We build sheet-metal carts and cabinets for hospitals and sell them from a catalogue. Customers now ask for a robot that carries medicines from the pharmacy to the wards without a porter.

1. A self-driving indoor delivery robot with a closed cabinet. It has four compartments on two levels, each locked separately and each holding at least 30 litres.
2. Payload is 50 kg a level, 100 kg in all, however staff split it within a level.
3. It drives at 1.2 m/s on level floors, for 8 hours on one charge. It recharges by itself within 6 hours.
4. It climbs ramps of 1 in 12 and crosses 10 mm door and lift sills, fully laden.
5. It passes a doorway with 750 mm clear, and turns on the spot in a passage 1.2 m wide. It is no taller than 1,450 mm and no heavier than 130 kg empty.
6. It stops for people, obstacles and open stairheads, and never tips in a stop, however it is loaded.
7. The emergency stop takes a blow of 150 N. Staff can then push the robot clear, also when it is switched off.
8. It is loaded from one long side, standing along the pharmacy counter. An opened compartment bears 100 N at its outer edge.
9. Compartments stay locked when power fails, but staff can open them with a key.
10. It is wiped daily with disinfectant. The top sheds drips to IP21, and a litre spilled in a compartment stays there.
11. The battery can be changed with the robot standing on its wheels.
12. We need 200 a year, at a middle price: hospitals compare offers, but a breakdown costs us more than a dear part. A small crew assembles it with hand tools. We can pay for one small injection mould, no more.

## Design

I estimate 110 kg empty, so 210 kg gross: the payload nearly doubles the weight. A 1 in 12 ramp with 2% rolling resistance asks 210 × 9.81 × (0.083 + 0.02) = 212 N.

The doorway and the passage set the plan. The body is 540 × 740 mm with 100 mm corners, and turns about its middle. With its bumpers, its farthest point lies 449 mm from the centre, so it turns in 0.90 m. Drive wheels near the front end would save two casters. But with the axle 250 mm ahead of the middle, the tail corners sweep a 1.31 m circle, too wide for the passage.

**Keeping six wheels on the floor**

Drive wheels in the middle need casters at both ends, and on a rigid frame that fails at a ramp. With the ramp's foot under the drive axle, the front casters stand 235/12 = 19.6 mm up, and the drive wheels hang 19.6 × 295/530 = 11 mm clear. Sprung drive wheels would follow the floor. But at a tyre friction of 0.37 they need 212 / 0.37 = 573 N on the pair to climb laden, and the same springs would take over half of the empty robot's 1,080 N off its casters and leave it easy to tip.

So each side gets a rocker, a milled aluminium arm 32 mm thick with the drive wheel at its heel and the front caster at its nose. It swings on a 25 mm shaft, 145 mm ahead of the drive axle. The trailing caster touches the floor 90 mm ahead of that pivot, so the drive wheel takes 90/235 = 38% of whatever the pivot carries, empty or laden. Rubber buffers end the swing at 5 degrees each way; the ramp is 4.8. The body still stands on four points, the two pivots and the two rear casters, so on a twisted floor only the give of frame and tyres keeps them all loaded. That is to be tested.

The pivots are also the body's forward tipping line. Both brakes together give 2 × 10 Nm / 0.0825 m = 242 N, and rolling resistance adds 41 N, which makes 1.35 m/s² at 210 kg. The motors could brake with 20 Nm, so in a stop they are limited to the same 10. With all the load in the front compartments I estimate that the rear casters lift at 1.59, and brakes of 12 Nm would reach (291 + 41) / 210 = 1.58. Moving the pivots 65 mm back would give the drive wheels more grip, but with the centre of mass below 1 m it costs at least 9.81 × 0.065 = 0.64 m/s², and the brakes could then tip the robot. The pivots stay forward, and I accept less grip.

The ramp asks 212 × 0.0825 / 2 = 8.7 Nm a wheel. Bought hub motors give 10 Nm rated and 20 peak, with brake and encoder inside a 165 mm wheel. A geared motor along the axle doesn't fit: only 60 mm is free between chassis rib and rocker. The space between the ribs belongs to the battery, which slides out at the rear.

**Seeing out from under the cabinet**

A lidar on the roof misses feet and low trolleys, and one in the front face sees half a circle. I put it in a 44 mm slot between base and cabinet, open over about 260 degrees. Corner pillars would shade it, so the four steel supports stand at 24 mm ahead of the drive axle and 325 mm behind it, outside its view. The front of the cabinet then overhangs on two folded steel channels, 68 mm high and 3.42 mm thick. With 100 kg in the front compartments each bends under 981 × 139 / 2 = 68,000 Nmm, about 9 MPa at the support's hole.

An ordinary stop is a ramp of 0.8 m/s², so 1.2²/1.6 = 0.9 m from full speed, inside a protective field of 1.2 m. For stairheads, two sensors look at the floor 1.14 m ahead of the front casters. Slowing to 0.2 m/s takes 0.88 m plus reaction, and from there a sensor at each corner stops the robot.

**Four compartments that open sideways**

Drawers are pleasant to load, but two of them pulled out with 50 kg each move the common centre of mass to 100 × 407 / 210 = 194 mm from the middle. The rear casters stand at 168, and a rocker's two wheels together hold at 168 + 0.38 × 64 = 192, so it falls over. Doors leave the load inside.

The cabinet is three aluminium plates, 4.76 mm thick, on four sawn 30 mm profile posts. A welded box would pull its hinge holes out of line. Here they are reamed in a jig, and one loose 8 mm stainless rod carries both doors of an end. At 110 degrees a set screw in the lower hinge plate meets the end of a slot in the shelf. It sits 26 mm from the axis, so 100 N at the door's edge become 100 × 333 / 26 = 1.28 kN. The hinge plate sees about 94 MPa. The rod sees about 184 MPa if the forces act at mid-bush and mid-plate, which is the tightest stress in the doors.

Bought solenoid latches are locked without power and pull 8 N. A door's two soft seals press with only 0.64 m × 10 N/m = 6.4 N, so the bolt draws easily. The key pulls all four latches by cables. No wire runs into a door. A formed polypropylene tray in each compartment, 40 mm high, holds 3.1 litres.

**Covers without moulds**

The one mould goes to the lock housing where the four doors meet, a small stepped box with 2.5 mm walls. The other covers are 3 mm ABS. Those that curve one way are laser-cut and bent hot, and the domed ones are vacuum formed with draft. The console and the buttons' well have pockets and flanges on both sides, and are printed in nylon. Structural sheet is laser-cut and bent, steel where it is welded.

The emergency stop sits in a well in the top's rear edge, where no wall presses it. Under it a 2.66 mm steel bridge stands on the roof. A blow of 150 N bends it at the button's hole with 150 × 162 × 48 / 210 = 5,550 Nmm, about 125 MPa, and little of it reaches the cover.

**Two halves and one plug**

Base and cabinet are built and wired apart. The cabinet comes down on the supports' pointed studs and stands there by itself while four nuts go on from the sides; one keyed plug joins the wiring. The top and each skirt come off at one plug each, on looped or coiled leads. Motor leads hang in loops for the rockers' swing. To change the battery, the rear skirt and the charging bracket come off and two straps open.

**Against the brief**

- Compartments: met. Each is 223 × 419 × 405 mm, 38 litres, and still over 30 inside its tray.
- Payload: met on the beams, at 9 of S235's 235 MPa; shelf sag is to be tested.
- Speed: met on the level, 139 rpm at the wheels. Laden on a 1 in 12 descent the brakes leave only (242 − 171)/210 = 0.34 m/s², so ramps are climbed at 0.7 m/s and descended at 0.4.
- Endurance: missed. 90% of 25.6 V × 40 Ah is 922 Wh, 8.2 hours at an estimated 112 W. That is the mean of 101 W empty and 124 W laden, and laden all the way it is 7.4 hours. Nor do 63 W standing, 12 W for the brakes and 41 N × 1.2 m/s = 49 W of rolling leave any of the 124 for motor losses. The pack must grow past 8 × 124 / (0.9 × 25.6) = 43 Ah, by losses still to be measured. Charging this one takes 4 hours at 10 A, or about 5 while the robot stays on and draws an estimated 63 W: met, but to be worked out again for the larger one. Recharging by itself is missed as yet: the dock, with its contacts, its supply and a mark for the rear camera, is still to be designed, and docking on the two contact strips is then to be tested.
- Ramp: met on torque. Tyre friction must reach about 0.37, and 0.48 with all the load at the rear; to be tested on wet floors.
- Sills: to be tested. Laden evenly and from rest, 10 mm asks an estimated 465 N of the 485 N at peak torque, and more with the load in front, so sills are taken rolling. Stopped against one, the robot must back off for a run-up, whose speed is to be worked out.
- Size: met. It is 570 mm wide over the key's knob, turns in 0.90 m and is 1,300 mm high. Mass: 110 kg, an estimate.
- Stopping: distances met on paper. Laden down a 1 in 12 ramp, a stop from 0.7 m/s would take 0.7² / (2 × 0.34) = 0.72 m, more than the protective field of 0.5 m. From 1.2 m/s it would take 1.2² / (2 × 0.34) = 2.1 m, so the robot must be slow before the ramp begins. The computer therefore slows to 0.4 m/s ahead of every descent on its map. Once the base's inertial sensor feels the descent, it keeps to that speed and eases stops there from 0.8 to 0.34 m/s²: 0.4² / (2 × 0.34) = 0.24 m plus reaction. A descent missing from the map would be entered too fast, so each route is to be checked for them. That asks more grip than the climb, and is to be tested. Neither the computer nor that sensor is safety-rated, which is a weak point too: a safety-rated speed limit for descents must be added. From 0.3 m/s a stop there takes 0.3² / (2 × 0.34) = 0.13 m plus reaction, so the field up to that speed is 0.25 m. It would also overrun the 100 mm from a corner's floor sensor to its caster, so with no floor in sight ahead the robot slows to 0.2 m/s, for 0.2² / (2 × 0.34) = 0.06 m plus reaction. The lidar isn't a certified safety scanner, which is the weakest point of the design, and with it stopping safely for people is missed. A certified one must replace it; that costs money, room in the slot and power, which the larger pack must also give. Which one fits, and how high the slot must be for it, is still to be worked out. Tipping margin, 1.59 against 1.35 m/s², is to be tested.
- Stop button and door loads: met in the button's bridge, at 125 of S235's 235 MPa, and in the hinge plate, at 94 of 6061-T6's 240. Pressed down, a door's edge puts only 100 × 333 / 390 = 85 N sideways on each hinge. The rod isn't shown to hold: its 184 MPa lies barely a tenth under annealed 304's 205, so bar with a higher certified yield must be ordered, and the rod is to be tested.
- Pushing clear: met while the pack holds its reserve of a tenth, which frees the brakes at a button. With a dead pack, or with the battery isolator open, it is missed, as there is no hand release. One would have to lift each hub brake's spring through the axle's 10 mm bore, which the 7 mm lead nearly fills, so the release button needs a small battery of its own instead, with its charge watched. Its cells, its charging and the way of its leads through the base are still to be worked out.
- Side loading, locking and key: met. All doors face one long side, the latches lock without power, and the key draws 10 mm of cable for the bolts' 9.
- Spill: met by calculation. A stop at 0.34 m/s² down a 1 in 12 ramp tilts the liquid by 0.083 + 0.035 = 0.118, or 25 mm over the tray's inner width of 209. A tray 22 mm high would then keep only about 0.6 litre. At 40 mm it loses half of 25 × 409 × 209 mm, 1.1 litres, and keeps 3.1 − 1.1 = 2.0. How far the liquid swings up in a stop is to be tested.
- Battery change: met with the rear casters trailing straight. Turned inward they reach to 75 mm from the middle, and the pack's side is at 104, so the robot is first rolled forward. With a dead pack that is missed, as it needs the release button's own battery too.
- IP21, and ABS under the hospital's disinfectants: to be tested.
- Tooling: met, with one mould. Assembly with hand tools, once nuts and bushes are pressed in, is to be tested for time. Price: not costed, nor is the life of motors, casters and latches known; both are due before release.

**Before release**

The model below has no certified scanner, no safety-rated limit for descents, no pack for 8 hours laden, no battery for the release button and no dock yet, and all five hold up its release.

design.py (build123d, millimetres) builds the pieces and their assembly, and ends with product, the parts list, where each made piece names the folder of its shop programs. Part 1 of 4:

FILE: design.py
"""Hospital delivery robot: a four-door cabinet on a differential-drive base. The light strip leads (-y); the doors face +x."""

import functools
import math
from collections import defaultdict

from build123d import *


# ---- Outside
HALF_W, HALF_L, CORNER, TOP = 270, 370, 100, 1289
CORNER_X, CORNER_Y = HALF_W - CORNER, HALF_L - CORNER
WALL, SEAM, DRAFT = 3, 0.5, 3  # ABS covers; SEAM is half of the gap between two of them
SKIRT_Z, SKIRT_TOP, RIM_TOP, CAP_Z = 44, 194, 336, 1156
SLOT_Z, SLOT_H, SLOT_END, SLOT_EDGE = 218, 44, -46, 20
BUMPER_Z, BUMPER_H, BUMPER_T, BUMPER_END, BUMPER_LEAD = 80, 21, 9, 210, 15
BAND_X, BAND_RISE, BAND_FLANK, SHOULDER_LAP, CONSOLE_LAP = 163, 3.2, 9, 20, 70  # the rise leaves a glue line over the shoulders' laps
PANEL_W, PANEL_Z, PANEL_TOP, PANEL_RISE, PANEL_R = 282, 436, CAP_Z, 15, 55
FRONT_BUMPER_T = round(BAND_RISE + PANEL_RISE + BUMPER_LEAD)  # it switches before the raised panel is touched
PANEL_LEAN = math.degrees(math.atan(PANEL_RISE / (PANEL_TOP - PANEL_Z)))
LIGHT_W, LIGHT_L, LIGHT_Z, LIGHT_R, EYE_Z, EYE_D = 36, 330, 820, 6, 1092, 34
SLOPE, SLOPE_Z, BROW_Y, BROW_LEAN, BROW_EDGE = 30, 1190, -250, 30, 12
CONSOLE_L, CONSOLE_W, CONSOLE_R, CONSOLE_AT, CONSOLE_RISE, CONSOLE_FLANGE = 356, 168, 14, 101, 4, 8
SCREEN_L, SCREEN_W, SCREEN_T, VESA, CONSOLE_END = 232, 148, 16, 75, 147
BEZEL, BEZEL_T, FOAM_T, FOAM_SQUEEZED = 6, 2, 2, 1.4  # the screen's front flange, and the gasket under it
LOCK_L, LOCK_H, LOCK_R, LOCK_RISE, FACE_L, FACE_H, FACE_SUNK = 204, 74, 12, 3, 176, 50, 5
NOSE_L, NOSE_H, NOSE_LEAN = 64, 14, 25
TOP_EYE_LEAN, TOP_EYE_D = 24, 22
SONAR_L, SONAR_W, SONAR_Y, SONAR_Z = 58, 22, 50, 281
SKIRT_SCREW_Y, SKIRT_SCREW_Z = 100, (150, 116)
REAR_SEAM, REAR_WRAP = 250, 15  # where the rear cover ends on the far side, and its degrees round the door-side corner
WELL_AT, WELL_L, WELL_W, WELL_DEEP, WELL_R, WELL_FLANGE, WELL_FALL = (-25, 287), 186, 98, 18, 12, 10, 3  # the buttons' well in the top's rear edge
BUTTON_X, BUTTON_Y, BUTTON_HOLE = {"power": -98, "release": -58, "reset": -18, "stop": 32}, 278, 22.3  # standard 22 mm panel holes
VENT_L, VENT_W, VENT_PITCH, VENT_ROWS, VENT_Z = 70, 5, 10, 6, (215, 800)
INLET_W, INLET_Y, INLET_Z = 10, -112, 1173  # the fan's air comes in beside the computer
STIFFENER_T, STIFFENER_L, STIFFENER_W, STIFFENER_LAP, LAP_LEAD, STIFFENER_AT = 1.52, 394, 20, 14, 10, (100, 148)  # in the side and the rear cover

# ---- Base
PLATE_T, FLOOR_UNDER, FLOOR_X, TONGUE_X, LIP_H = 3.42, 36, 166, 70, 34
BASE_Z, SKIRT_X, SKIRT_Y = FLOOR_UNDER + PLATE_T, HALF_W - WALL, HALF_L - WALL  # the skirts' inner faces
DECK_T, DECK_Z, DECK_INSET = 6.35, 180, 9
DECK_UNDER = DECK_Z - DECK_T
FLANGE_UNDER = DECK_UNDER - PLATE_T
RIB_X, RIB_FOOT, RIB_NOSE, RIB_END, RIB_WAIST, FLANGE_X, BOLT_X, WING_X, WING_Y = 110, 172, 186, 345, 130, 145, 128, 212, 205
TAB_Y, TAB_L = (-120, 120), 40
OUTRIGGER_Y, OUTRIGGER_W = 110, 30
DECK_SCREW_Y, SUPPORT_Y, SUPPORT_D = (20, 150), (-24, 325), 25.4  # the cabinet's weight falls between its supports
SPIGOT_D, SPIGOT_L, SPIGOT_HOLE, PILOT_D, PILOT_L, PILOT_HOLE = 14, 5, 14.3, 12, 3, 13
STUD, STUD_L, STUD_TIP, STUD_CONE, RELIEF_D, RELIEF_L = 10, 25, 4, 6, 7.7, 3
CASTER_X, CASTER_Y, CASTER_D, CASTER_W, CASTER_TRAIL = 168, 265, 125, 32, 30
CASTER_TOP, CASTER_HOLES, CASTER_PLATE, RISER_T, RISER_SCREWS = (85, 100), (60, 80), 4, 15.88, 40
CASTER_H = FLANGE_UNDER - RISER_T
WHEEL_X, WHEEL_D, TYRE_W, DRUM_D, AXLE_D, AXLE_FLATS = 232, 165, 45, 136, 17, 14
AXLE_Z = WHEEL_D / 2
# The pivot is the body's forward tipping line: it lies so far ahead that the brakes cannot lift the rear casters, even with all the load in front.
ROCKER_X, ROCKER_W, ROCKER_Y, ROCK, ROCKER_R = 186, 32, -145, 5, 10  # ROCK: degrees each way
NOSE_Y, NOSE_UNDER, NOSE_HEEL, PAD_T, PAD_SCREW_Y, PAD_THREAD, PAD_FLARE, PAD_END = -207, 128, -180, 9.53, (-190, -118), 18, (-195, -165), -106
BLOCK_H, BLOCK_W, BLOCK_FOOT, BLOCK_SCREWS, SHAFT_D, SHAFT_PLAY, SHAFT_L, SHAFT_LEAD = 35, 24, 12, 56, 25, 0.04, 440, 1
ROCKER_Z, ROCKER_TOP = FLANGE_UNDER - BLOCK_H, CASTER_H + PAD_T
BUSH_D, BUSH_OVERSIZE, BUSH_L, BUSH_FLANGE_D, BUSH_FLANGE_T, COLLAR_D, COLLAR_W, END_PLAY = 28, 0.05, 15, 35, 1.5, 45, 15, 0.15
BUFFER_L, BUFFER_T, BUFFER_R = 18, 3, 3
CAP_L, CAP_T, CAP_SCREW_Y, CAP_GAP, CAP_THREAD, AXLE_PLAY = 56, 11, 19, 0.5, 16, 0.1
PRESS, BUSH_LEAD, MOUTH = 0.05, 0.6, 0.3  # interference of the door bushes; lead-in chamfers outside and inside
BATTERY_W, BATTERY_L, BATTERY_H, BATTERY_Y, STRAP_X, STRAP_W, STRAP_T = 208, 280, 120, 22, 78, 25, 1.5
CLIFF_X, CLIFF_Y, CLIFF_W, CLIFF_H, CLIFF_EYE = 215, 335, 20, 14, 10  # a floor sensor looks down at each corner, outside its caster's track
LOOK_Y, LOOK_Z, LOOK_DOWN, LOOK_SLOT, LOOK_FOOT, LOOK_W = -250, 280, 14, (14, 50), 50, 36  # and one along each front caster's track, 1140 ahead of it
LIDAR_Y, LIDAR_HOLE, LIDAR_SCREWS, LEVEL_PAD = -305, 54, 44, 5
LEVEL_AT = [(-41, -322), (41, -322), (0, -262)]
CAMERA_L, CAMERA_H, CAMERA_T, CAMERA_SCREWS, CAMERA_Y, CAMERA_Z, REAR_CAMERA_Z = 60, 12, 12, 40, -348, 205, 155  # the front one sees 29 degrees down over its window's lip
CHARGE_Y, CHARGE_Z, CHARGE_L, CHARGE_H, CHARGE_T, CHARGE_SCREWS = 350, 118, 97, 44, 19, 60
STRIP_T, STRIP_W, STRIP_PITCH, STRIP_SCREW = 1.52, 10, 24, 8
CHARGE_W, CHARGE_FOOT, CHARGE_NOTCH, CHARGE_PLUG_AT = 90, [(-8, 325), (34, 325)], (32, 23), (-88, 316)
ISOLATOR_X, ISOLATOR_Z, ISOLATOR_W, ISOLATOR_FOOT_Y = -40, 268, 40, 325
SPACER_AT = [(x * side, y) for x, y in ((100, -300), (200, -120)) for side in (-1, 1)]
GROMMET_D = 40
DECK_HOLES = [(0, 177), (185, 100), (-185, 100), (0, -178)]  # battery, motors, front bumper
STOUT_T, BEAM_Y, BEAM_SCREW_Y, RIM_SCREW_Y = 2.66, (-330, 348), (-310, -16, 298), (-290, -110)
BEAM_Z = SLOT_Z + SLOT_H + WALL

# ---- Cabinet
SHELF_T, SHELF_INSET, FLOOR_Z, TIER = 4.76, 4, 338, 410
TIER_H = TIER - SHELF_T
SHELF_Z, ROOF_Z = FLOOR_Z + TIER, FLOOR_Z + 2 * TIER
TIER_Z = [FLOOR_Z + TIER_H / 2 + k * TIER for k in range(2)]
LOCK_Z = SHELF_Z - SHELF_T / 2
POST, POST_X, POST_Y, POST_L = 30, (-200, 181.5), 290, 2 * TIER - SHELF_T  # standard 30 x 30 profile, slot 8
SLOT_MOUTH, SLOT_LIP, SLOT_WIDE, SLOT_DEEP, POST_CORE = 8.2, 2.2, 16.5, 9, 6.8
POST_AT = [(x, y) for x in POST_X for y in (-POST_Y, POST_Y)]
JAMB_X, JAMB_Y, LINER_X, LINER_T, LINER_SCREW_Z = 197.5, 303, -222, 0.91, 150
DUCT_Y, DIVIDER_T, DIVIDER_FLANGE, DIVIDER_SCREW_X, DIVIDER_PEG_X, DIVIDER_SCREW_Y = 50, 1.21, 22, (-170, 60), (-195, 100), 38
LOCK_SCREW_Y, LOCK_SCREW_Z, LOCK_WALL, LOCK_DRAFT, LOCK_SPACER, READER_Y = 22, 15, 2.5, 1, 55, -54
MULLION_LEG, MULLION_SCREW_X, MULLION_SCREW_Z, LEAD_D, LEAD_Z = 22, 185, 150, 12, 23.5
KEY_L, KEY_THREAD, KEY_FLATS, PULLER_D, PULLER_L = 82, 14, 19, 32, 22
TUB_L, TUB_W, TUB_H, TUB_T, TUB_R, TUB_COVE, TUB_DRAFT = 414, 214, 40, 2.5, 18, 8, 5  # holds 3.1 litres, and 2.0 in a stop down a ramp
SHELF_BRACKET, SHELF_BRACKET_HOLE = 40, 26
TRUNK_AT, DUCT_AT, FRONT_AT, FAN_AT, FAN, FAN_SCREWS = (40, 322), (115, 0), (0, -325), (-50, 322), 60, 50
TRUNK_BODY, TRUNK_SCREWS, SOCKET_T, SOCKET_RISE, HOOD_H = (60, 34), 76, 14, 12, 36
THIN_T, BRACKET_W, BRACKET_FOOT, BRACKET_HOLE, BRACKET_AT, FRONT_NUT_X = 1.9, 40, 40, 28, 105, 70
LEG_X, LEG_Y, LEG_W, LEG_WEB, LEG_TOE, BRIDGE_X, BRIDGE_W = 150, 212, 40, 133, 163, (-130, 80), 60
HOOK_LIFT = 7  # lifts a cover off its dowels

# ---- Doors
DOOR_X, DOOR_H, DOOR_GAP, DOOR_EDGE, DOOR_DRAFT, DOOR_SWING, SHELL_X = 202, 402, 2.5, 5, 1.2, 110, 197
PIVOT_X, PIVOT_Y, HINGE_ROD_D, HINGE_BORE, KEEPER_D, KEEPER_SPAN = 219, 336, 7.938, 8.1, 32, 12
HINGE_T, HINGE_W, HINGE_ARM, STOP_R, STOP_SLOT, ROUTER_BIT = 6.35, 20, 50, 26, 10, 6.35  # 100 N at the door's edge put 1.3 kN on its stop
STOP_L, DOG_D, DOG_L = 12, 5.5, 4  # the stop is a dog-point set screw, ISO 4028 M8 x 12
UPPER_HINGE_T, WAVE_D, ROD_LEAD, ROD_MOUTH = 4.76, 15, 1.5, 0.8  # the rod's chamfers, and those of the holes that it enters from below
TRAY_T, TRAY_Z, TRAY_Y, TRAY_LIP, TRAY_EDGE_Y, TRAY_EDGE = 1.9, 195, (-357, -12), 18, -7, 30
GLUE_LINE = 0.15  # between the tray's lips and the skin
DOOR_BUSH_HEAD, DOOR_BUSH_D, DOOR_BUSH_L, DOOR_BUSH_RISE = 13, 11, 8, 1.25  # the door stands on the lower bush's head
BOLT_AT, BOLT_SIZE, BOLT_OUT, BOLT_TRAVEL, EJECTOR_TRAVEL = (173, -25), (10, 8), 7, 9, 8
STRIKE_W, STRIKE_TIP, STRIKE_SCREW_Z, LATCH_SCREWS, LATCH_SET = 18, 160, (13, 27), [(147, -48), (167, -48)], 3
GASKET_W, GASKET_L, GASKET_T, GASKET_Y = 8, 320, 5.5, (-288, -43)  # squeezed 18%, which the latch's slots set

# ---- Electrics: where each unit stands, its body's size, and the distance between its two screws
DRIVER_AT, DRIVER_SIZE, DRIVER_SCREWS = (0, 80), (150, 97, 31), 162
FUSE_AT, FUSE_SIZE, FUSE_SCREWS = (-70, 170), (26, 44, 26), 58
BRANCH_AT, BRANCH_SIZE, BRANCH_SCREWS = (-125, 210), (52, 44, 22), 58
CONTACTOR_AT, CONTACTOR_SIZE, CONTACTOR_SCREWS = (70, 170), (40, 40, 40), 54
PRECHARGE_AT, PRECHARGE_SIZE, PRECHARGE_SCREWS = (130, 205), (26, 44, 22), 58
DIODE_AT, DIODE_SIZE, DIODE_SCREWS = (-190, 303), (40, 30, 20), 54
SAFETY_AT, SAFETY_SIZE, SAFETY_SCREWS = (195, 195), (70, 96, 24), 108
CONVERTER_AT, CONVERTER_SIZE, CONVERTER_SCREWS = (-195, 195), (74, 74, 30), 86
TRAY_X, TRAY_HALF, TRAY_RISE, TRAY_SCREWS = (-125, 75), 206, 16, [(x, y) for x in (-100, 50) for y in (-222, 222)]
COMPUTER_AT, COMPUTER_SIZE, COMPUTER_SCREWS = (-25, -112), (180, 125, 48), 137
ROUTER_AT, ROUTER_SIZE, ROUTER_SCREWS = (-25, 145), (95, 70, 25), 107
SPEAKER_AT, SPEAKER_SIZE, SPEAKER_SCREWS = (-240, 128), (34, 66, 34), 80
SERVICE_PLUG, SKIRT_PLUG, SOCKET_H, SOCKET_DEEP, GRIP_H = (42, 20), (28, 14), 16, 10, 24  # the keyed plugs of what comes off
TOP_PLUG_DROP, FRONT_PLUG_Z, REAR_PLUG_Z = 62, 135, 312
BOARD_T, BOARD_RISE, BOARD_EDGE, PLUG_H = 1.6, 10, 6, 6
BASE_BOARD_AT, BASE_BOARD = (0, 255), (140, 90)
BASE_PLUGS = {"supply": (-42, -34), "driver": (-14, -34), "lidar": (12, -34), "safety": (40, -34), "battery": (-4, -22), "hold": (-58, -27),
              "trunk": (20, 34), "charge": (-16, 34), "sonars": (-61, 4)}
CABINET_BOARD_AT, CABINET_BOARD = (-25, 32), (150, 100)
CABINET_PLUGS = {"trunk": (32, 39), "router": (10, 39), "fan": (-12, 39), "power": (-42, 39), "computer": (-42, -39), "light": (0, -39), "lock": (38, -39),
                 "latch 1": (66, -27), "latch 2": (66, -9), "latch 3": (66, 9), "latch 4": (66, 27)}
LIGHT_FRAME, LIGHT_POCKET, LIGHT_DEEP, LIGHT_PLAY, LIGHT_SCREWS, LIGHT_BOARD, LIGHT_PLUG = (52, 346), (26, 300), 12, 0.3, (40, 220), (50, 340), (0, 140)

# ---- Standard screws: head diameter, head height, key; holes
CAP_HEAD = {3: (5.5, 3, 2.5), 4: (7, 4, 3), 5: (8.5, 5, 4), 6: (10, 6, 5), 8: (13, 8, 6)}  # ISO 4762
BUTTON_HEAD = {3: (5.7, 1.65, 2), 4: (7.6, 2.2, 2.5), 5: (9.5, 2.75, 3), 6: (10.5, 3.3, 4), 8: (14, 4.4, 5)}  # ISO 7380
CLINCH = {4: (5.4, 7.9, 2), 5: (6.35, 8.7, 2), 6: (8.7, 11, 4)}  # hole, body, height
CLEAR = {3: 3.4, 4: 4.5, 5: 5.5, 6: 6.6, 8: 9}
PITCH = {3: 0.5, 4: 0.7, 5: 0.8, 6: 1, 8: 1.25, 10: 1.5}
DOWEL_D, DOWEL_HOLE, STANDOFF_D, SUNK_HEAD = 5, 4.97, 4.2, 9
ON = (Align.CENTER, Align.CENTER, Align.MIN)
UNDER = (Align.CENTER, Align.CENTER, Align.MAX)


# ---------------------------------------------------------------- Shared features
def tan(degrees):
    return math.tan(math.radians(degrees))


def four(x, y, about=(0, 0)):
    """The corners of a hole pattern, x and y to each side."""
    return [(about[0] + i * x, about[1] + k * y) for i in (-1, 1) for k in (-1, 1)]


def both_sides(x, ys):
    return [(side * x, y) for side in (1, -1) for y in ys]


def plan(inset=0.0):
    """The robot's outline from above."""
    with BuildSketch() as outline:
        RectangleRounded(2 * (HALF_W - inset), 2 * (HALF_L - inset), CORNER - inset)
    return outline.sketch


def block(x0, x1, y0, y1, z0, z1):
    return Solid.make_box(x1 - x0, y1 - y0, z1 - z0, Plane((x0, y0, z0)))


def pins(plane, spots, d, length=4 * TOP):
    """Round bodies through spots of a plane, to both sides of it: what a drill takes away."""
    return [Solid.make_cylinder(d / 2, length, Plane(plane.from_local_coords((*spot, -length / 2)), z_dir=plane.z_dir)) for spot in spots]


def turned(*outline):
    """A body of revolution about z from (radius, z) points."""
    with BuildPart() as body:
        with BuildSketch(Plane.XZ):
            Polygon(*outline, align=None)
        revolve(axis=Axis.Z)
    return body.part


def drilled_depth(size, depth):
    return depth + 3 * PITCH[size]


def blind_thread(size, depth):
    """A tapped hole from z = 0 down, with the tap drill's point under it."""
    core, deep = round(size - PITCH[size], 1) / 2, drilled_depth(size, depth)
    return turned((0, 0), (size / 2, 0), (size / 2, -depth), (core, -depth), (core, -deep), (0, -deep - core / tan(59)))


def folded(corners, thickness, radius):
    """The section of a bent sheet. corners run along one face, and the metal lies to their left."""
    points = [Vector(*c) for c in corners]
    ways = [(b - a).normalized() for a, b in zip(points, points[1:])]
    lefts = [Vector(-w.Y, w.X) for w in ways]
    mitres = [lefts[0], *((a + b) / (1 + a.dot(b)) for a, b in zip(lefts, lefts[1:])), lefts[-1]]
    backs = [p + m * thickness for p, m in zip(points, mitres)]
    with BuildSketch() as section:
        Polygon(*points, *backs[::-1], align=None)
        for k in range(1, len(points) - 1):
            inner, outer = (backs[k], points[k]) if ways[k - 1].cross(ways[k]).Z > 0 else (points[k], backs[k])
            fillet(section.vertices().sort_by_distance(inner)[0], radius)
            fillet(section.vertices().sort_by_distance(outer)[0], radius + thickness)
    return section.sketch


def bent(plane, corners, thickness, start, end, radius=None):
    """That section on a plane, drawn out from start to end along its normal."""
    with BuildPart() as sheet:
        extrude(plane.offset(start) * folded(corners, thickness, radius or thickness), amount=end - start, dir=plane.z_dir)
    return sheet.part


def rim_of(faces):
    edges = [e for f in faces for e in f.edges()]
    return [e for e in edges if sum(e.is_same(other) for other in edges) == 1]


SECTION = Plane.XZ  # x to the right, z up, drawn out toward -y


# ---------------------------------------------------------------- Covers
@functools.cache
def jaw_body(height, inset):
    """One jaw of the lidar slot: its face is z = 0, its wall hangs down by height, and at the back it sweeps up to close the slot."""
    below, above, sweep = height + 12, SLOT_H / 2 + 12, SLOT_H / 2 - 2
    with BuildPart() as body:
        extrude(Plane.XY.offset(-below) * plan(inset - (below - height) * tan(DRAFT)), amount=below + above, taper=DRAFT)
        with BuildSketch(Plane.YZ) as mouth:
            end, lean = SLOT_END + inset, tan(2 * DRAFT)
            Polygon((-2 * HALF_L, -inset), (end, -inset), (end + 2 * above * lean, 2 * above - inset), (-2 * HALF_L, 2 * above - inset), align=None)
            fillet(mouth.vertices().group_by(Axis.Y)[0].sort_by(Axis.X)[-1], sweep + inset)
        extrude(amount=2 * HALF_W, both=True, mode=Mode.SUBTRACT)
        slot = [f for f in body.faces() if abs(f.center().X) < 1 and -inset - 0.01 < f.center().Z < above - 0.01 and f.center().Y < 0]
        fillet([e for e in rim_of(slot) if e.center().Z < above - 0.01], SLOT_EDGE - inset)
    return body.part


def jaw(height, screws):
    with BuildPart() as shell:
        add(jaw_body(height, 0))
        add(jaw_body(height, WALL), mode=Mode.SUBTRACT)
        add(block(-2 * HALF_W, 2 * HALF_W, -2 * HALF_L, -SEAM, -height, SLOT_H / 2 - SEAM), mode=Mode.INTERSECT)
        with Locations(*screws):
            CounterSinkHole(CLEAR[4] / 2, SUNK_HEAD / 2, depth=2 * WALL, counter_sink_angle=90)
    return shell.part


DECK_COVER_H, RIM_H = SLOT_Z - SKIRT_TOP - 2 * SEAM, RIM_TOP - SLOT_Z - SLOT_H
RIM_SCREWS = both_sides(BOLT_X, RIM_SCREW_Y)


def nose_plane():
    """On the deck cover's rounded front edge, z out of it."""
    out = Vector(0, -math.cos(math.radians(NOSE_LEAN)), math.sin(math.radians(NOSE_LEAN)))
    return Plane(Vector(0, SLOT_EDGE - HALF_L, -SLOT_EDGE) + out * SLOT_EDGE, x_dir=(1, 0, 0), z_dir=out)


def make_deck_cover():
    with BuildPart() as cover:
        add(jaw(DECK_COVER_H, SPACER_AT))
        with Locations((0, LIDAR_Y)):
            Hole(LIDAR_HOLE / 2, 2 * WALL)
        with BuildSketch(nose_plane()):
            SlotOverall(NOSE_L, NOSE_H)
        extrude(amount=-3 * WALL, mode=Mode.SUBTRACT)
    return cover.part


def look_slots():
    """Where the two forward floor sensors look out through the rim's underside."""
    with BuildSketch() as slots:
        with Locations(*both_sides(CASTER_X, [LOOK_Y - (LOOK_Z - SLOT_Z - SLOT_H - WALL / 2) / tan(LOOK_DOWN)])):
            RectangleRounded(*LOOK_SLOT, 5)
    return slots.sketch


def make_rim():
    with BuildPart() as rim:
        add(jaw(RIM_H, RIM_SCREWS))
        extrude(look_slots(), amount=-WALL, mode=Mode.SUBTRACT)
    return rim.part


def make_camera_window():
    with BuildPart() as window:
        with BuildSketch():
            SlotOverall(NOSE_L - 0.2, NOSE_H - 0.2)
        extrude(amount=WALL)
    return window.part


def skirt_wall(top):
    """Half of the base's wall, bent hot round both corners."""
    return bent(Plane.XY, [(-HALF_W, -SEAM), (-HALF_W, -HALF_L), (HALF_W, -HALF_L), (HALF_W, -SEAM)], WALL, SKIRT_Z, top, CORNER - WALL)


def vents(z):
    """Two columns of air slots."""
    with BuildSketch() as slots:
        with Locations((0, z)), GridLocations(VENT_L + 2 * VENT_PITCH, VENT_PITCH, 2, VENT_ROWS):
            SlotOverall(VENT_L, VENT_W)
    return slots.sketch


def make_front_skirt():
    with BuildPart() as skirt:
        add(skirt_wall(SKIRT_TOP))
        add(pins(SECTION, [(0, BUMPER_Z)], 8), mode=Mode.SUBTRACT)  # the bumper's lead
    return skirt.part


REAR_SONAR_X, REAR_SCREW_X, REAR_LEAD_X = 85, 157, -110


def make_rear_skirt():
    with BuildPart() as skirt:
        add(mirror(skirt_wall(RIM_TOP), Plane.XZ, mode=Mode.PRIVATE))
        with BuildSketch(Plane.YZ):
            with Locations((SONAR_Y, SONAR_Z)):
                RectangleRounded(SONAR_W, SONAR_L, 5)
            with Locations(*[(SKIRT_SCREW_Y, z) for z in SKIRT_SCREW_Z]):
                Circle(CLEAR[4] / 2)
        extrude(amount=HALF_W, both=True, mode=Mode.SUBTRACT)
        with BuildSketch(SECTION):  # the rear face
            with Locations(*both_sides(REAR_SONAR_X, [SONAR_Z])):
                RectangleRounded(SONAR_W, SONAR_L, 5)
            with Locations(*both_sides(REAR_SCREW_X, SKIRT_SCREW_Z)):
                Circle(CLEAR[4] / 2)
            with Locations((0, CHARGE_Z)):
                RectangleRounded(CHARGE_L + 5, CHARGE_H + 2, 1)
            with Locations((0, REAR_CAMERA_Z)):
                SlotOverall(NOSE_L, NOSE_H)
            with Locations((ISOLATOR_X, ISOLATOR_Z)):
                Circle(16)
            with Locations((REAR_LEAD_X, BUMPER_Z)):
                Circle(4)
            add(vents(VENT_Z[0]))
        extrude(amount=-HALF_L, mode=Mode.SUBTRACT)
    return skirt.part


def make_bumper(deep):
    """A pressure-sensitive foam bumper, taped round the skirt's end; it thins to BUMPER_T along the sides."""
    with BuildPart() as edge:
        with BuildSketch(Plane.XY.offset(-BUMPER_H / 2)):
            outer = RectangleRounded(2 * (HALF_W + BUMPER_T), 2 * (HALF_L + deep), CORNER + BUMPER_T).wire()
            add(plan(), mode=Mode.SUBTRACT)
            with Locations((0, -BUMPER_END)):
                Rectangle(4 * HALF_W, 4 * HALF_L, align=(Align.CENTER, Align.MIN), mode=Mode.SUBTRACT)
        extrude(amount=BUMPER_H)
        fillet(edge.edges().filter_by(Axis.X).group_by(Axis.Y)[-1], BUMPER_H / 2 - 2)
        fillet([e for e in edge.edges() if outer.distance_to(((e @ 0.5).X, (e @ 0.5).Y, 0)) < 0.01], BUMPER_T - 2)
    return edge.part


def panel_plane(inset=0.0):
    """The face of the raised front panel: x across, y up from its lower edge, z out of it."""
    lean = math.radians(PANEL_LEAN)
    return Plane((0, -HALF_L - BAND_RISE - PANEL_RISE, PANEL_Z), x_dir=(1, 0, 0), z_dir=(0, -math.cos(lean), math.sin(lean))).offset(-inset)


def on_panel(z):
    return panel_plane().location * Pos(0, (z - PANEL_Z) / math.cos(math.radians(PANEL_LEAN)))


@functools.cache
def front_body(inset):
    """The cabinet's upright body, with the band and the raised panel on its front."""
    z0, z1, flank = RIM_TOP - 90, CAP_Z + 90, BAND_FLANK / BAND_RISE
    deep, length = PANEL_RISE + 6, PANEL_TOP - PANEL_Z + 60
    shrink = inset * math.sqrt(2) - inset + PANEL_RISE - deep
    with BuildPart() as body:
        with BuildSketch(Plane.XY.offset(z0)):
            add(plan(inset))
            edge, face = BAND_X - BAND_FLANK / 2 - inset * (math.hypot(1, flank) - flank), inset - HALF_L - BAND_RISE
            Polygon((-edge, face), (edge, face), (edge + 4 * flank, face + 4), (-edge - 4 * flank, face + 4), align=None)
        extrude(amount=z1 - z0)
        with BuildPart() as panel:
            with BuildSketch(panel_plane(inset + deep)):
                with Locations((0, length / 2)):
                    RectangleRounded(PANEL_W - 2 * shrink, length - 2 * shrink, PANEL_R - shrink)
            extrude(amount=deep, taper=45)
            fillet(panel.faces().filter_by(GeomType.PLANE).sort_by(SortBy.AREA)[-2].edges(), 12 - inset)
    return body.part


def light_outline(less=0.0):
    """The light strip: square above, round below."""
    with BuildSketch() as outline:
        Rectangle(LIGHT_W - 2 * less, LIGHT_L - 2 * less)
        lower, upper = [[tuple(v) for v in row] for row in outline.vertices().group_by(Axis.Y)]
        for corners, radius in ((lower, LIGHT_W / 2 - 2), (upper, LIGHT_R)):
            fillet([outline.vertices().sort_by_distance(c)[0] for c in corners], radius - less)
    return outline.sketch


def make_front_shell():
    with BuildPart() as shell:
        add(front_body(0))
        add(front_body(WALL), mode=Mode.SUBTRACT)
        add(block(-2 * HALF_W, SHELL_X, -2 * HALF_L, -CORNER_Y - SEAM, RIM_TOP + 2 * SEAM, CAP_Z - 2 * SEAM), mode=Mode.INTERSECT)
        with BuildSketch(Plane(on_panel(LIGHT_Z))):
            add(light_outline())
        with BuildSketch(Plane(on_panel(EYE_Z))):
            Circle(EYE_D / 2)
        extrude(amount=2 * WALL, both=True, mode=Mode.SUBTRACT)
    return shell.part


LIGHT_BOLTS = four(LIGHT_SCREWS[0] / 2, LIGHT_SCREWS[1] / 2)


def make_light_window():
    with BuildPart() as window:
        with BuildSketch(Plane.XY.offset(-LIGHT_DEEP)):
            RectangleRounded(*LIGHT_FRAME, 4)
            RectangleRounded(*LIGHT_POCKET, 6, mode=Mode.SUBTRACT)
        extrude(amount=LIGHT_DEEP - WALL)
        extrude(light_outline(LIGHT_PLAY), amount=-WALL)
        add(pins(Plane.XY, LIGHT_BOLTS, 3), mode=Mode.SUBTRACT)
    return window.part


def make_side_cover():
    """The far side."""
    with BuildPart() as cover:
        with BuildSketch():
            RectangleRounded(CORNER_Y + REAR_SEAM - 2 * SEAM, CAP_Z - RIM_TOP - 4 * SEAM, 1)
        extrude(amount=WALL)
    return cover.part


def make_cover_stiffener():
    """An angle bonded inside a flat cover from shelf to shelf, with an elastic adhesive. At a seam, x = 0, its lip laps behind the next cover."""
    lip = (STIFFENER_LAP, STIFFENER_LAP * tan(LAP_LEAD))
    return bent(Plane.XY, [(-STIFFENER_W, STIFFENER_W), (-STIFFENER_W, 0), (0, 0), lip], STIFFENER_T, -STIFFENER_L / 2, STIFFENER_L / 2)


def make_rear_cover():
    """Bent hot round the far corner, and a little round the door-side one."""
    wrap, reach = math.radians(REAR_WRAP), CORNER * tan(REAR_WRAP / 2)
    corners = [(CORNER_X + reach + (reach + 1) * math.cos(wrap), HALF_L - (reach + 1) * math.sin(wrap)), (CORNER_X + reach, HALF_L), (-HALF_W, HALF_L), (-HALF_W, REAR_SEAM + SEAM)]
    with BuildPart() as cover:
        add(bent(Plane.XY, corners, WALL, RIM_TOP + 2 * SEAM, CAP_Z - 2 * SEAM, CORNER - WALL))
        extrude(SECTION * vents(VENT_Z[1]), amount=-HALF_L, mode=Mode.SUBTRACT)
    return cover.part


def slope_plane(inset=0.0):
    """The console's face: x along the robot, y up the slope from the console's middle, z out of it."""
    slope = math.radians(SLOPE)
    middle = (HALF_W - CONSOLE_AT * math.cos(slope), 0, SLOPE_Z + CONSOLE_AT * math.sin(slope))
    return Plane(middle, x_dir=(0, 1, 0), z_dir=(math.sin(slope), 0, math.cos(slope))).offset(-inset)


@functools.cache
def dome_body(inset):
    """The top: a dome, with the console's slope scooped out of it behind the brow."""
    z0, out, face = CAP_Z - 30, -inset, slope_plane(inset)
    foot = out + (CAP_Z - z0) * tan(DRAFT)
    with BuildPart() as body:
        with BuildSketch(Plane.XY.offset(z0)):
            Rectangle(2 * (HALF_W + foot), 2 * (HALF_L + foot))
        extrude(amount=TOP + out - z0, taper=DRAFT)
        fillet([e for e in body.edges() if e.center().Z > z0 + 1], CORNER + out)
        with BuildSketch(Plane(face.origin, x_dir=face.x_dir, z_dir=-face.y_dir)) as scoop:
            brow = BROW_Y - inset * tan(45 - BROW_LEAN / 2)
            Polygon((brow, 0), (2 * HALF_L, 0), (2 * HALF_L, CORNER), (brow - CORNER * tan(BROW_LEAN), CORNER), align=None)
            fillet(scoop.vertices().group_by(Axis.Y)[0].sort_by(Axis.X)[0], BROW_EDGE + inset)
        extrude(amount=HALF_W, both=True, mode=Mode.SUBTRACT)
        scooped = [f for f in body.faces() if abs(f.normal_at().dot(face.y_dir)) < 1e-4 and f.normal_at().dot(face.z_dir) > 0.3 and f.geom_type != GeomType.SPHERE]
        fillet(rim_of(scooped), BROW_EDGE - inset)
    return body.part


def console_outline(more=0.0):
    with BuildSketch() as outline:
        RectangleRounded(CONSOLE_L + 2 * more, CONSOLE_W + 2 * more, CONSOLE_R + more)
    return outline.sketch


def dome_part(x0, x1, rise=0):
    """The dome's skin between x0 and x1; the cap stands proud by rise, and sheds liquid onto the shoulders."""
    with BuildPart() as shell:
        add(dome_body(-rise))
        add(dome_body(WALL - rise), mode=Mode.SUBTRACT)
        add(block(x0, x1, -2 * HALF_L, 2 * HALF_L, CAP_Z, 2 * TOP), mode=Mode.INTERSECT)
    return shell.part


def top_eye_plane():
    """On the crown of the cap's front curve, z out of it."""
    lean = math.radians(TOP_EYE_LEAN)
    out, centre = Vector(0, -math.sin(lean), math.cos(lean)), Vector(0, (TOP - CORNER - CAP_Z) * tan(DRAFT) - CORNER_Y, TOP - CORNER)
    return Plane(centre + out * (CORNER + BAND_RISE), x_dir=(1, 0, 0), z_dir=out)


CROWN_Z = TOP + BAND_RISE
WELL_PLANE = Plane((*WELL_AT, CROWN_Z))
WELL_FLOOR = Plane((0, BUTTON_Y, CROWN_Z - WELL_DEEP), x_dir=(1, 0, 0), z_dir=(0, tan(WELL_FALL), 1))  # it falls to the rear
BUTTONS = [(x, 0) for x in BUTTON_X.values()]


def well_outline(more=0.0):
    with BuildSketch() as outline:
        RectangleRounded(WELL_L + 2 * more, WELL_W + 2 * more, WELL_R + more)
    return outline.sketch


def make_cap():
    with BuildPart() as cap:
        add(dome_part(-BAND_X, BAND_X, BAND_RISE))
        extrude(slope_plane() * console_outline(SEAM), amount=2 * WALL, both=True, mode=Mode.SUBTRACT)
        extrude(WELL_PLANE * well_outline(WALL + SEAM), amount=-2 * WELL_DEEP, mode=Mode.SUBTRACT)
        add(pins(top_eye_plane(), [(0, 0)], TOP_EYE_D, 6 * WALL), mode=Mode.SUBTRACT)
    return cap.part


def well_body(more):
    """The well's hollow above its floor, grown by more."""
    with BuildPart() as body:
        extrude(WELL_PLANE.offset(WALL) * well_outline(more), amount=-2 * WELL_DEEP)
        split(bisect_by=WELL_FLOOR.offset(-more))
    return body.part


def make_button_well():
    """Sunk into the top's rear edge, where no wall can press the stop button. Its floor runs out through the curve, so that it holds no liquid."""
    with BuildPart() as hollow:
        add(well_body(0))
        fillet(hollow.faces().sort_by(Axis.Z)[0].edges(), 3)
    with BuildPart() as core:
        add(dome_body(2 * WALL - BAND_RISE))
        add(well_body(WALL), mode=Mode.SUBTRACT)
    with BuildPart() as well:
        extrude(WELL_PLANE * well_outline(WALL + WELL_FLANGE), amount=-3 * WELL_DEEP)  # the flange, bonded under the cap all round
        add(dome_body(WALL - BAND_RISE), mode=Mode.INTERSECT)
        extrude(WELL_PLANE.offset(WALL) * well_outline(WALL), amount=-3 * WELL_DEEP)
        add(dome_body(-BAND_RISE), mode=Mode.INTERSECT)
        add([core.part, hollow.part, *pins(WELL_FLOOR, BUTTONS, BUTTON_HOLE, 4 * WALL)], mode=Mode.SUBTRACT)
    return well.part


def make_console_shoulder():
    """Laps under the cap past the console's upper edge, and is bonded there from end to end."""
    with BuildPart() as shoulder:
        add(dome_part(BAND_X - CONSOLE_LAP, 2 * HALF_W))
        extrude(slope_plane() * console_outline(SEAM), amount=WALL, both=True, mode=Mode.SUBTRACT)
    return shoulder.part


def inlets():
    """Three air slots on the far side, and one for the speaker."""
    with BuildSketch() as slots:
        with GridLocations(VENT_L + VENT_PITCH, 0, 3, 1):
            SlotOverall(VENT_L, INLET_W)
        with Locations((SPEAKER_AT[1] - INLET_Y, 0)):
            SlotOverall(VENT_L, INLET_W)
    return slots.sketch


INLET_PLANE = Plane((-HALF_W, INLET_Y, INLET_Z), x_dir=(0, 1, 0), z_dir=(-1, 0, 0))


def make_far_shoulder():
    """Laps under the cap's edge from end to end, and is bonded there."""
    with BuildPart() as shoulder:
        add(dome_part(-2 * HALF_W, SHOULDER_LAP - BAND_X))
        extrude(INLET_PLANE * inlets(), amount=3 * WALL, both=True, mode=Mode.SUBTRACT)
    return shoulder.part


SCREEN_SEAT = CONSOLE_RISE + FOAM_SQUEEZED - SCREEN_T  # the screen stops on the pocket's floor, which sets its gasket's squeeze


def screen_outline(more=0.0):
    with BuildSketch() as outline:
        RectangleRounded(SCREEN_L + 2 * more, SCREEN_W + 2 * more, 4.5 + more)
    return outline.sketch


def make_console():
    """Stands through the slope from inside, and is bonded to the shoulder all round by its flange."""
    with BuildPart() as console:
        extrude(Plane.XY.offset(-WALL) * console_outline(), amount=WALL + CONSOLE_RISE)
        fillet(console.edges().group_by(Axis.Z)[-1], 2.5)
        extrude(Plane.XY.offset(-WALL) * console_outline(CONSOLE_FLANGE), amount=-WALL)  # flange
        extrude(Plane.XY.offset(-WALL) * screen_outline(SEAM + WALL), amount=SCREEN_SEAT)
        extrude(Plane.XY.offset(SCREEN_SEAT) * screen_outline(SEAM), amount=SCREEN_T, mode=Mode.SUBTRACT)
        with BuildSketch(Plane.XY.offset(CONSOLE_RISE - WALL)):  # hollow ends
            with Locations(*both_sides(CONSOLE_END, [0])):
                RectangleRounded(52, CONSOLE_W - 4 * WALL, 8)
        extrude(amount=-4 * WALL, mode=Mode.SUBTRACT)
        with BuildSketch(Plane.XY.offset(SCREEN_SEAT)):  # VESA 75, and a window for the plug
            with Locations(*four(VESA / 2, VESA / 2)):
                Circle(CLEAR[4] / 2)
            RectangleRounded(50, 40, 6)
        extrude(amount=-WALL, mode=Mode.SUBTRACT)
    return console.part


def make_screen_gasket():
    """Closed-cell foam with an adhesive back, squeezed 30% under the screen's flange."""
    with BuildPart() as gasket:
        with BuildSketch():
            add(screen_outline(BEZEL - SEAM))
            add(screen_outline(SEAM), mode=Mode.SUBTRACT)
        extrude(amount=FOAM_T)
    return gasket.part


def cap_leg(side, head, width):
    """A post from the roof to the inside of the top, where its tab is bonded. head: the tab's two ends."""
    with BuildPart() as leg:
        add(bent(SECTION, [(side * LEG_TOE, ROOF_Z), (side * LEG_WEB, ROOF_Z), *head][::-side], THIN_T, -width / 2, width / 2))
        add(pins(Plane.XY.offset(ROOF_Z), [(side * LEG_X, 0)], CLINCH[6][0], 20), mode=Mode.SUBTRACT)
    return leg.part


def make_console_leg():
    inside = slope_plane(WALL).origin
    return cap_leg(1, [(x, inside.Z + (inside.X - x) * tan(SLOPE)) for x in (LEG_WEB, LEG_WEB + 60)], LEG_W)


def make_far_leg():
    curve = (TOP - CORNER - CAP_Z) * tan(DRAFT) - CORNER_X
    return cap_leg(-1, [(x, TOP - WALL) for x in (-LEG_WEB, curve)], 2 * LEG_W)


def angle_bracket(width, leg, foot=BRACKET_FOOT, thickness=THIN_T):
    """An angle with its outer corner on the y axis: the foot runs along +x, the leg up."""
    return bent(SECTION, [(0, leg), (0, 0), (foot, 0)], thickness, -width / 2, width / 2)


def make_cover_bracket():
    """Bonded inside a cover; it is screwed down, drops over a dowel, or slides onto the deck."""
    with BuildPart() as bracket:
        add(angle_bracket(BRACKET_W, 30))
        add(pins(Plane.XY, [(BRACKET_HOLE, 0)], CLEAR[5]), mode=Mode.SUBTRACT)
    return bracket.part


TOP_PLUG_PLANE = Plane(WELL_FLOOR.from_local_coords((BRIDGE_X[1], 0, -TOP_PLUG_DROP)), x_dir=WELL_FLOOR.y_dir, z_dir=(1, 0, 0))


def make_button_plate():
    """Stands on the roof under the well, so that a blow on the stop button goes into the frame. One leg carries the top's socket."""
    (x0, x1), foot = BRIDGE_X, CAP_Z - TOP
    with BuildPart() as bridge:
        add(bent(Plane(WELL_FLOOR.origin, x_dir=(1, 0, 0), z_dir=-WELL_FLOOR.y_dir), [(x1, foot), (x1, -WALL), (x0, -WALL), (x0, foot)], STOUT_T, -BRIDGE_W / 2, BRIDGE_W / 2))
        split(bisect_by=Plane.XY.offset(ROOF_Z))
        add(pins(WELL_FLOOR, BUTTONS, BUTTON_HOLE), mode=Mode.SUBTRACT)
        with BuildSketch(TOP_PLUG_PLANE):  # for the buttons' leads
            SlotOverall(SERVICE_PLUG[0] - 6, SERVICE_PLUG[1] - 6)
        extrude(amount=-STOUT_T, mode=Mode.SUBTRACT)
    return bridge.part


SKIRT_NUTS = [DECK_Z + THIN_T - z for z in SKIRT_SCREW_Z]


def make_skirt_bracket():
    """Hangs from the deck and takes the rear skirt's screws."""
    with BuildPart() as bracket:
        add(angle_bracket(24, SKIRT_NUTS[-1] + 10))
        add(pins(Plane.XY, [(BRACKET_HOLE, 0)], CLEAR[5]), mode=Mode.SUBTRACT)
        add(pins(Plane.YZ, [(0, z) for z in SKIRT_NUTS], CLINCH[4][0]), mode=Mode.SUBTRACT)
    return bracket.part


def make_skirt_strap():
    """Bonded inside the front skirt; it reaches back under the rear skirt's side screws, so that the skirt comes off from outside."""
    (upper, lower), edge = SKIRT_SCREW_Z, 10
    with BuildPart() as strap:
        with BuildSketch(Plane.YZ):
            with Locations((edge / 2, (upper + lower) / 2)):
                RectangleRounded(2 * SKIRT_SCREW_Y + edge, upper - lower + 2 * edge, 6)
            with Locations(*[(SKIRT_SCREW_Y, z) for z in SKIRT_SCREW_Z]):
                Circle(CLEAR[5] / 2, mode=Mode.SUBTRACT)
        extrude(amount=THIN_T)
    return strap.part


# ---------------------------------------------------------------- Doors
# Drawn as a front door, about its own middle height. A rear door is the same piece turned over about x.
NOTCH_Y, NOTCH_Z = -LOCK_L / 2 - DOOR_GAP, -TIER / 2 + LOCK_H / 2 + DOOR_GAP
PIVOT, HINGE_SCREW, STOP_AT = (PIVOT_X, -PIVOT_Y), (PIVOT_X, HINGE_ARM - PIVOT_Y), (PIVOT_X - STOP_R, -PIVOT_Y)
HINGE_HOLE, HINGE_WALL_Z, HINGE_REACH = HINGE_W + 2, DOOR_H / 2 - 1.7, HINGE_W / 2 - 1.5
# The skin's notch for a hinge plate, as the router's runs: from y, to y, as far as x
HINGE_NOTCH = [(-PIVOT_Y - HINGE_REACH, -PIVOT_Y, PIVOT_X), (-PIVOT_Y, HINGE_SCREW[1] + HINGE_REACH, PIVOT_X + HINGE_HOLE / 2)]


def door_outline(inset):
    """The door from the side (y, z), notched below for the lock housing."""
    top, edge, front = DOOR_H / 2 - inset, -DOOR_GAP - inset, -HALF_L - 20
    notch = (NOTCH_Y - inset, NOTCH_Z + inset)
    corners = [(notch[0], -top), notch, (edge, notch[1]), (edge, top)]
    with BuildSketch() as outline:
        Polygon((front, -top), *corners, (front, top), align=None)
        for corner in corners:
            fillet(outline.vertices().sort_by_distance((*corner, 0))[0], LOCK_R + DOOR_GAP + inset if corner == notch else 10 - inset)
    return outline.sketch


@functools.cache
def door_body(inset):
    x0 = DOOR_X - 12
    with BuildPart() as body:
        extrude(Plane.YZ.offset(x0) * door_outline(inset - (DOOR_X - x0) * tan(DOOR_DRAFT)), amount=HALF_W - x0 + 5, taper=DOOR_DRAFT)
        extrude(plan(inset), amount=TIER, both=True, mode=Mode.INTERSECT)
        shown = [f for f in body.faces() if abs(f.normal_at().Z) < 1e-6 and f.normal_at().X > 0.3]
        fillet([e for e in rim_of(shown) if e.center().X > x0 + 0.01], DOOR_EDGE - inset)
    return body.part


@functools.cache
def make_door_skin():
    with BuildPart() as skin:
        add(door_body(0))
        add(door_body(WALL), mode=Mode.SUBTRACT)
        add(block(DOOR_X, 2 * HALF_W, -2 * HALF_L, 0, -TIER, TIER), mode=Mode.INTERSECT)
        add(pins(Plane.XY, [PIVOT], HINGE_HOLE), mode=Mode.SUBTRACT)
        for y0, y1, x in HINGE_NOTCH:
            with BuildSketch(Plane.YZ), Locations(*[((y0 + y1) / 2, z) for z in (-HINGE_WALL_Z, HINGE_WALL_Z)]):
                SlotCenterToCenter(y1 - y0, ROUTER_BIT)
            extrude(amount=x, mode=Mode.SUBTRACT)
    return skin.part


def make_mirrored_door_skin():
    with BuildPart() as skin:
        add(mirror(make_door_skin(), Plane.XY, mode=Mode.PRIVATE))
    return skin.part


@functools.cache
def make_door_tray():
    """Closes the skin from behind: its lips and its turned-in latch edge are bonded to the skin, and its flanges carry the hinge plates."""
    face, (y0, y1) = HALF_W - WALL - GLUE_LINE, TRAY_Y
    corners = [(face, TRAY_Z - TRAY_LIP), (face, TRAY_Z), (DOOR_X, TRAY_Z), (DOOR_X, -TRAY_Z), (face, -TRAY_Z), (face, TRAY_LIP - TRAY_Z)]
    with BuildPart() as tray:
        add(bent(SECTION, corners, TRAY_T, -y1, -y0))
        with BuildSketch():  # clear of the skin's round corner
            with Locations((CORNER_X, -CORNER_Y + 2)):
                Rectangle(2 * CORNER, 2 * CORNER, align=(Align.MIN, Align.MAX))
            with Locations((CORNER_X, -CORNER_Y - 2)):
                Circle(CORNER - 7.5, mode=Mode.SUBTRACT)
        extrude(amount=TIER, both=True, mode=Mode.SUBTRACT)
        add(block(0, HALF_W, NOTCH_Y - 10, 0, -TIER, NOTCH_Z + 10), mode=Mode.SUBTRACT)
        add(bent(Plane.XY, [(DOOR_X + TRAY_EDGE, TRAY_EDGE_Y), (DOOR_X, TRAY_EDGE_Y), (DOOR_X, y1 - 10)], TRAY_T, NOTCH_Z + 14, TRAY_Z - 10))
        add(pins(Plane.XY, [PIVOT], DOOR_BUSH_D) + pins(Plane.XY, [HINGE_SCREW], CLEAR[5]), mode=Mode.SUBTRACT)
        add(pins(Plane.YZ, [(BOLT_AT[1], z) for z in STRIKE_SCREW_Z], CLINCH[4][0]), mode=Mode.SUBTRACT)
    return tray.part

def make_mirrored_door_tray():
    with BuildPart() as tray:
        add(mirror(make_door_tray(), Plane.XY, mode=Mode.PRIVATE))
        add(pins(Plane.YZ.offset(DOOR_X + TRAY_T / 2), [(BOLT_AT[1], -z) for z in STRIKE_SCREW_Z], CLINCH[4][0], TRAY_T))
        add(pins(Plane.YZ, [(BOLT_AT[1], z) for z in STRIKE_SCREW_Z], CLINCH[4][0]), mode=Mode.SUBTRACT)
    return tray.part


def make_hinge_plate():
    """A bell crank round the bush: its arm is screwed to the tray, and its tail carries the stop."""
    with BuildPart() as crank:
        with BuildSketch() as outline:
            with Locations((PIVOT_X, HINGE_ARM / 2 - PIVOT_Y)):
                SlotCenterToCenter(HINGE_ARM, HINGE_W, rotation=90)
            with Locations((PIVOT_X - STOP_R / 2, -PIVOT_Y)):
                SlotCenterToCenter(STOP_R, HINGE_W)
            fillet(outline.vertices().sort_by_distance((PIVOT_X - HINGE_W / 2, HINGE_W / 2 - PIVOT_Y, 0))[0], 6)
        extrude(amount=HINGE_T)
        add(pins(Plane.XY, [PIVOT], DOOR_BUSH_D) + pins(Plane.XY, [HINGE_SCREW], 5) + pins(Plane.XY, [STOP_AT], 8), mode=Mode.SUBTRACT)
    return crank.part


def make_upper_hinge_plate():
    """Thinner, and without a tail: it leaves room for the wave washer, and lets the bush stand out as its spigot."""
    with BuildPart() as arm:
        with BuildSketch(), Locations((PIVOT_X, HINGE_ARM / 2 - PIVOT_Y)):
            SlotCenterToCenter(HINGE_ARM, HINGE_W, rotation=90)
        extrude(amount=UPPER_HINGE_T)
        add(pins(Plane.XY, [PIVOT], DOOR_BUSH_D) + pins(Plane.XY, [HINGE_SCREW], 5), mode=Mode.SUBTRACT)
    return arm.part


def make_wave_washer():
    return ring(WAVE_D, DOOR_BUSH_D - PRESS, TIER_H / 2 - TRAY_Z - UPPER_HINGE_T)


def make_door_bush():
    head, shank, bore = DOOR_BUSH_HEAD / 2, (DOOR_BUSH_D + PRESS) / 2, HINGE_BORE / 2
    return turned((bore + MOUTH, -DOOR_BUSH_L), (shank - BUSH_LEAD, -DOOR_BUSH_L), (shank, BUSH_LEAD - DOOR_BUSH_L), (shank, 0), (head, 0), (head, DOOR_BUSH_RISE - MOUTH),
                  (head - MOUTH, DOOR_BUSH_RISE), (bore + ROD_MOUTH, DOOR_BUSH_RISE), (bore, DOOR_BUSH_RISE - ROD_MOUTH), (bore, MOUTH - DOOR_BUSH_L))


def make_strike():
    """Its tongue passes through the mullion, and the latch bolt enters its window."""
    (x, y), (bolt_x, bolt_y) = BOLT_AT, BOLT_SIZE
    with BuildPart() as strike:
        add(bent(SECTION, [(STRIKE_TIP, 0), (DOOR_X, 0), (DOOR_X, STRIKE_SCREW_Z[-1] + 8)], THIN_T, -y - STRIKE_W / 2, -y + STRIKE_W / 2))
        with BuildSketch():
            with Locations((x - bolt_x / 2 - 0.1, y)):
                RectangleRounded(bolt_x + 2, bolt_y + 2, 0.8, align=(Align.MIN, Align.CENTER))
        extrude(amount=THIN_T, mode=Mode.SUBTRACT)
        add(pins(Plane.YZ, [(y, z) for z in STRIKE_SCREW_Z], CLEAR[4]), mode=Mode.SUBTRACT)
    return strike.part


HINGE_ROD_L, HINGE_ROD_THREAD = 2 * TIER + SHELF_T, 9


def make_hinge_rod():
    """Lies loose between two keepers. With the top lifted off, a screw in its upper end draws it out."""
    with BuildPart() as rod:
        Cylinder(HINGE_ROD_D / 2, HINGE_ROD_L, align=UNDER)
        chamfer(rod.edges().filter_by(GeomType.CIRCLE), ROD_LEAD)
        add(blind_thread(4, HINGE_ROD_THREAD), mode=Mode.SUBTRACT)
    return rod.part


def make_rod_keeper():
    """Round, so that it covers the rod's end however it is turned."""
    return ring(KEEPER_D, CLEAR[4], THIN_T)


LOCK_DEEP = HALF_W + LOCK_RISE - JAMB_X


def lock_well(more):
    """The two steps that are sunk into the lock housing's front, grown by more: a seat for the face, and room under it."""
    seat, room = (FACE_L + 1.4, FACE_H + 1.4, 8.7, LOCK_DEEP - FACE_SUNK - WALL), (FACE_L - 10, FACE_H - 9, 5, LOCK_SPACER + LOCK_WALL)
    with BuildPart() as well:
        for length, height, radius, z in (seat, room):
            with BuildSketch(Plane.XY.offset(z - more)):
                RectangleRounded(length + 2 * more, height + 2 * more, radius + more)
            extrude(amount=LOCK_DEEP + 1 - z + more, taper=-2 * LOCK_DRAFT)
            fillet(well.edges().group_by(Axis.Z)[0], 0.7 + more)
    return well.part


def lock_room():
    """What the mould's core leaves free: the hollow behind the well, and the holes in its floor."""
    floor = Plane.XY.offset(LOCK_SPACER + LOCK_WALL / 2)
    with BuildPart() as room:
        with BuildSketch():
            RectangleRounded(LOCK_L - 2 * LOCK_WALL, LOCK_H - 2 * LOCK_WALL, LOCK_R - LOCK_WALL)
        extrude(amount=LOCK_DEEP - LOCK_WALL, taper=LOCK_DRAFT)
        add(lock_well(LOCK_WALL), mode=Mode.SUBTRACT)
        fillet(room.edges().group_by(Axis.Z)[-1], 1)
        seat = max((f for f in room.faces().filter_by(Plane.XY) if LOCK_SPACER < f.center().Z < LOCK_DEEP - 2 * LOCK_WALL), key=lambda f: f.center().Z)
        fillet(seat.inner_wires()[0].edges(), 1)
        for spots, d in ((four(LOCK_SCREW_Y, LOCK_SCREW_Z), CLEAR[4]), ([(0, 0)], 24), ([(READER_Y, 0)], 14)):
            add(pins(floor, spots, d, LOCK_WALL))
    return room.part


def make_lock_housing():
    """The fitting where the four doors meet; z = 0 is its open back, on the mullion."""
    with BuildPart() as housing:
        with BuildSketch():
            RectangleRounded(LOCK_L, LOCK_H, LOCK_R)
        extrude(amount=LOCK_DEEP, taper=LOCK_DRAFT)
        fillet(housing.edges().group_by(Axis.Z)[-1], 3)
        add([lock_well(0), lock_room()], mode=Mode.SUBTRACT)
    return housing.part


def make_lock_face():
    with BuildPart() as face:
        with BuildSketch():
            RectangleRounded(FACE_L, FACE_H, 8)
            Circle(BUTTON_HOLE / 2, mode=Mode.SUBTRACT)
        extrude(amount=WALL)
    return face.part


# ---------------------------------------------------------------- Chassis and rockers
SUPPORTS = both_sides(BOLT_X, SUPPORT_Y)
BLOCK_BOLTS = both_sides(BOLT_X, [ROCKER_Y - BLOCK_SCREWS / 2, ROCKER_Y + BLOCK_SCREWS / 2])
RISER_BOLTS = [(x + k * RISER_SCREWS / 2, CASTER_Y) for x in (CASTER_X, -CASTER_X) for k in (-1, 1)]
STRAP_Y = BATTERY_L / 2 + STRAP_T / 2
FRONT_BRACKET_X, SIDE_BRACKET_Y = 90, -150
END_HOLE, SIDE_HOLE = SKIRT_Y - BRACKET_HOLE, SKIRT_X - BRACKET_HOLE


def make_chassis_floor():
    """Four outriggers back the skirts beside the wheels. The front tongue backs the bumper, and the battery slides out on the rear one."""
    reach, nose, tail, shoulder = SKIRT_X - SEAM, SEAM - SKIRT_Y, SKIRT_Y - STOUT_T - 2 * SEAM, OUTRIGGER_Y + OUTRIGGER_W / 2
    neck = shoulder + FLOOR_X - TONGUE_X  # at 45 degrees, clear of the casters' swing
    side = [(TONGUE_X, nose + 20), (TONGUE_X, -neck), (FLOOR_X, -shoulder), (FLOOR_X, shoulder), (TONGUE_X, neck), (TONGUE_X, tail)]
    with BuildPart() as floor:
        with BuildSketch(Plane.XY.offset(FLOOR_UNDER)) as outline:
            Polygon(*side, *[(-x, y) for x, y in side[::-1]], align=None)
            fillet([v for v in outline.vertices() if abs(v.Y) == neck or v.Y == tail], 12)
        extrude(amount=PLATE_T)
        add(bent(Plane.YZ, [(nose, BUMPER_Z + BUMPER_H / 2 + 5), (nose, FLOOR_UNDER), (nose + 20, FLOOR_UNDER)], PLATE_T, -TONGUE_X, TONGUE_X, 4.5))
        section = [(-reach, FLOOR_UNDER + LIP_H), (-reach, FLOOR_UNDER), (reach, FLOOR_UNDER), (reach, FLOOR_UNDER + LIP_H)]
        add([bent(SECTION, section, PLATE_T, y - OUTRIGGER_W / 2, y + OUTRIGGER_W / 2, 4.5) for y in (-OUTRIGGER_Y, OUTRIGGER_Y)])
        with BuildSketch(Plane.XY.offset(FLOOR_UNDER)):
            with Locations(*both_sides(RIB_X - PLATE_T / 2, TAB_Y)):
                Rectangle(PLATE_T + 0.25, TAB_L + 0.25)
            with Locations(*four(STRAP_X, STRAP_Y, (0, BATTERY_Y))):
                RectangleRounded(STRAP_W + 4, 4, 1.5)
            with Locations(*both_sides(BOLT_X, SUPPORT_Y[:1])):  # the driver's way to the supports' screws
                Circle(8)
            with Locations(*LEVEL_AT):  # and to the lidar's
                Circle(6)
        extrude(amount=PLATE_T, mode=Mode.SUBTRACT)
        with BuildSketch(SECTION), Locations((0, BUMPER_Z + 20)):  # the bumper's lead
            SlotCenterToCenter(40, 20, rotation=90)
        extrude(amount=HALF_L, mode=Mode.SUBTRACT)
    return floor.part
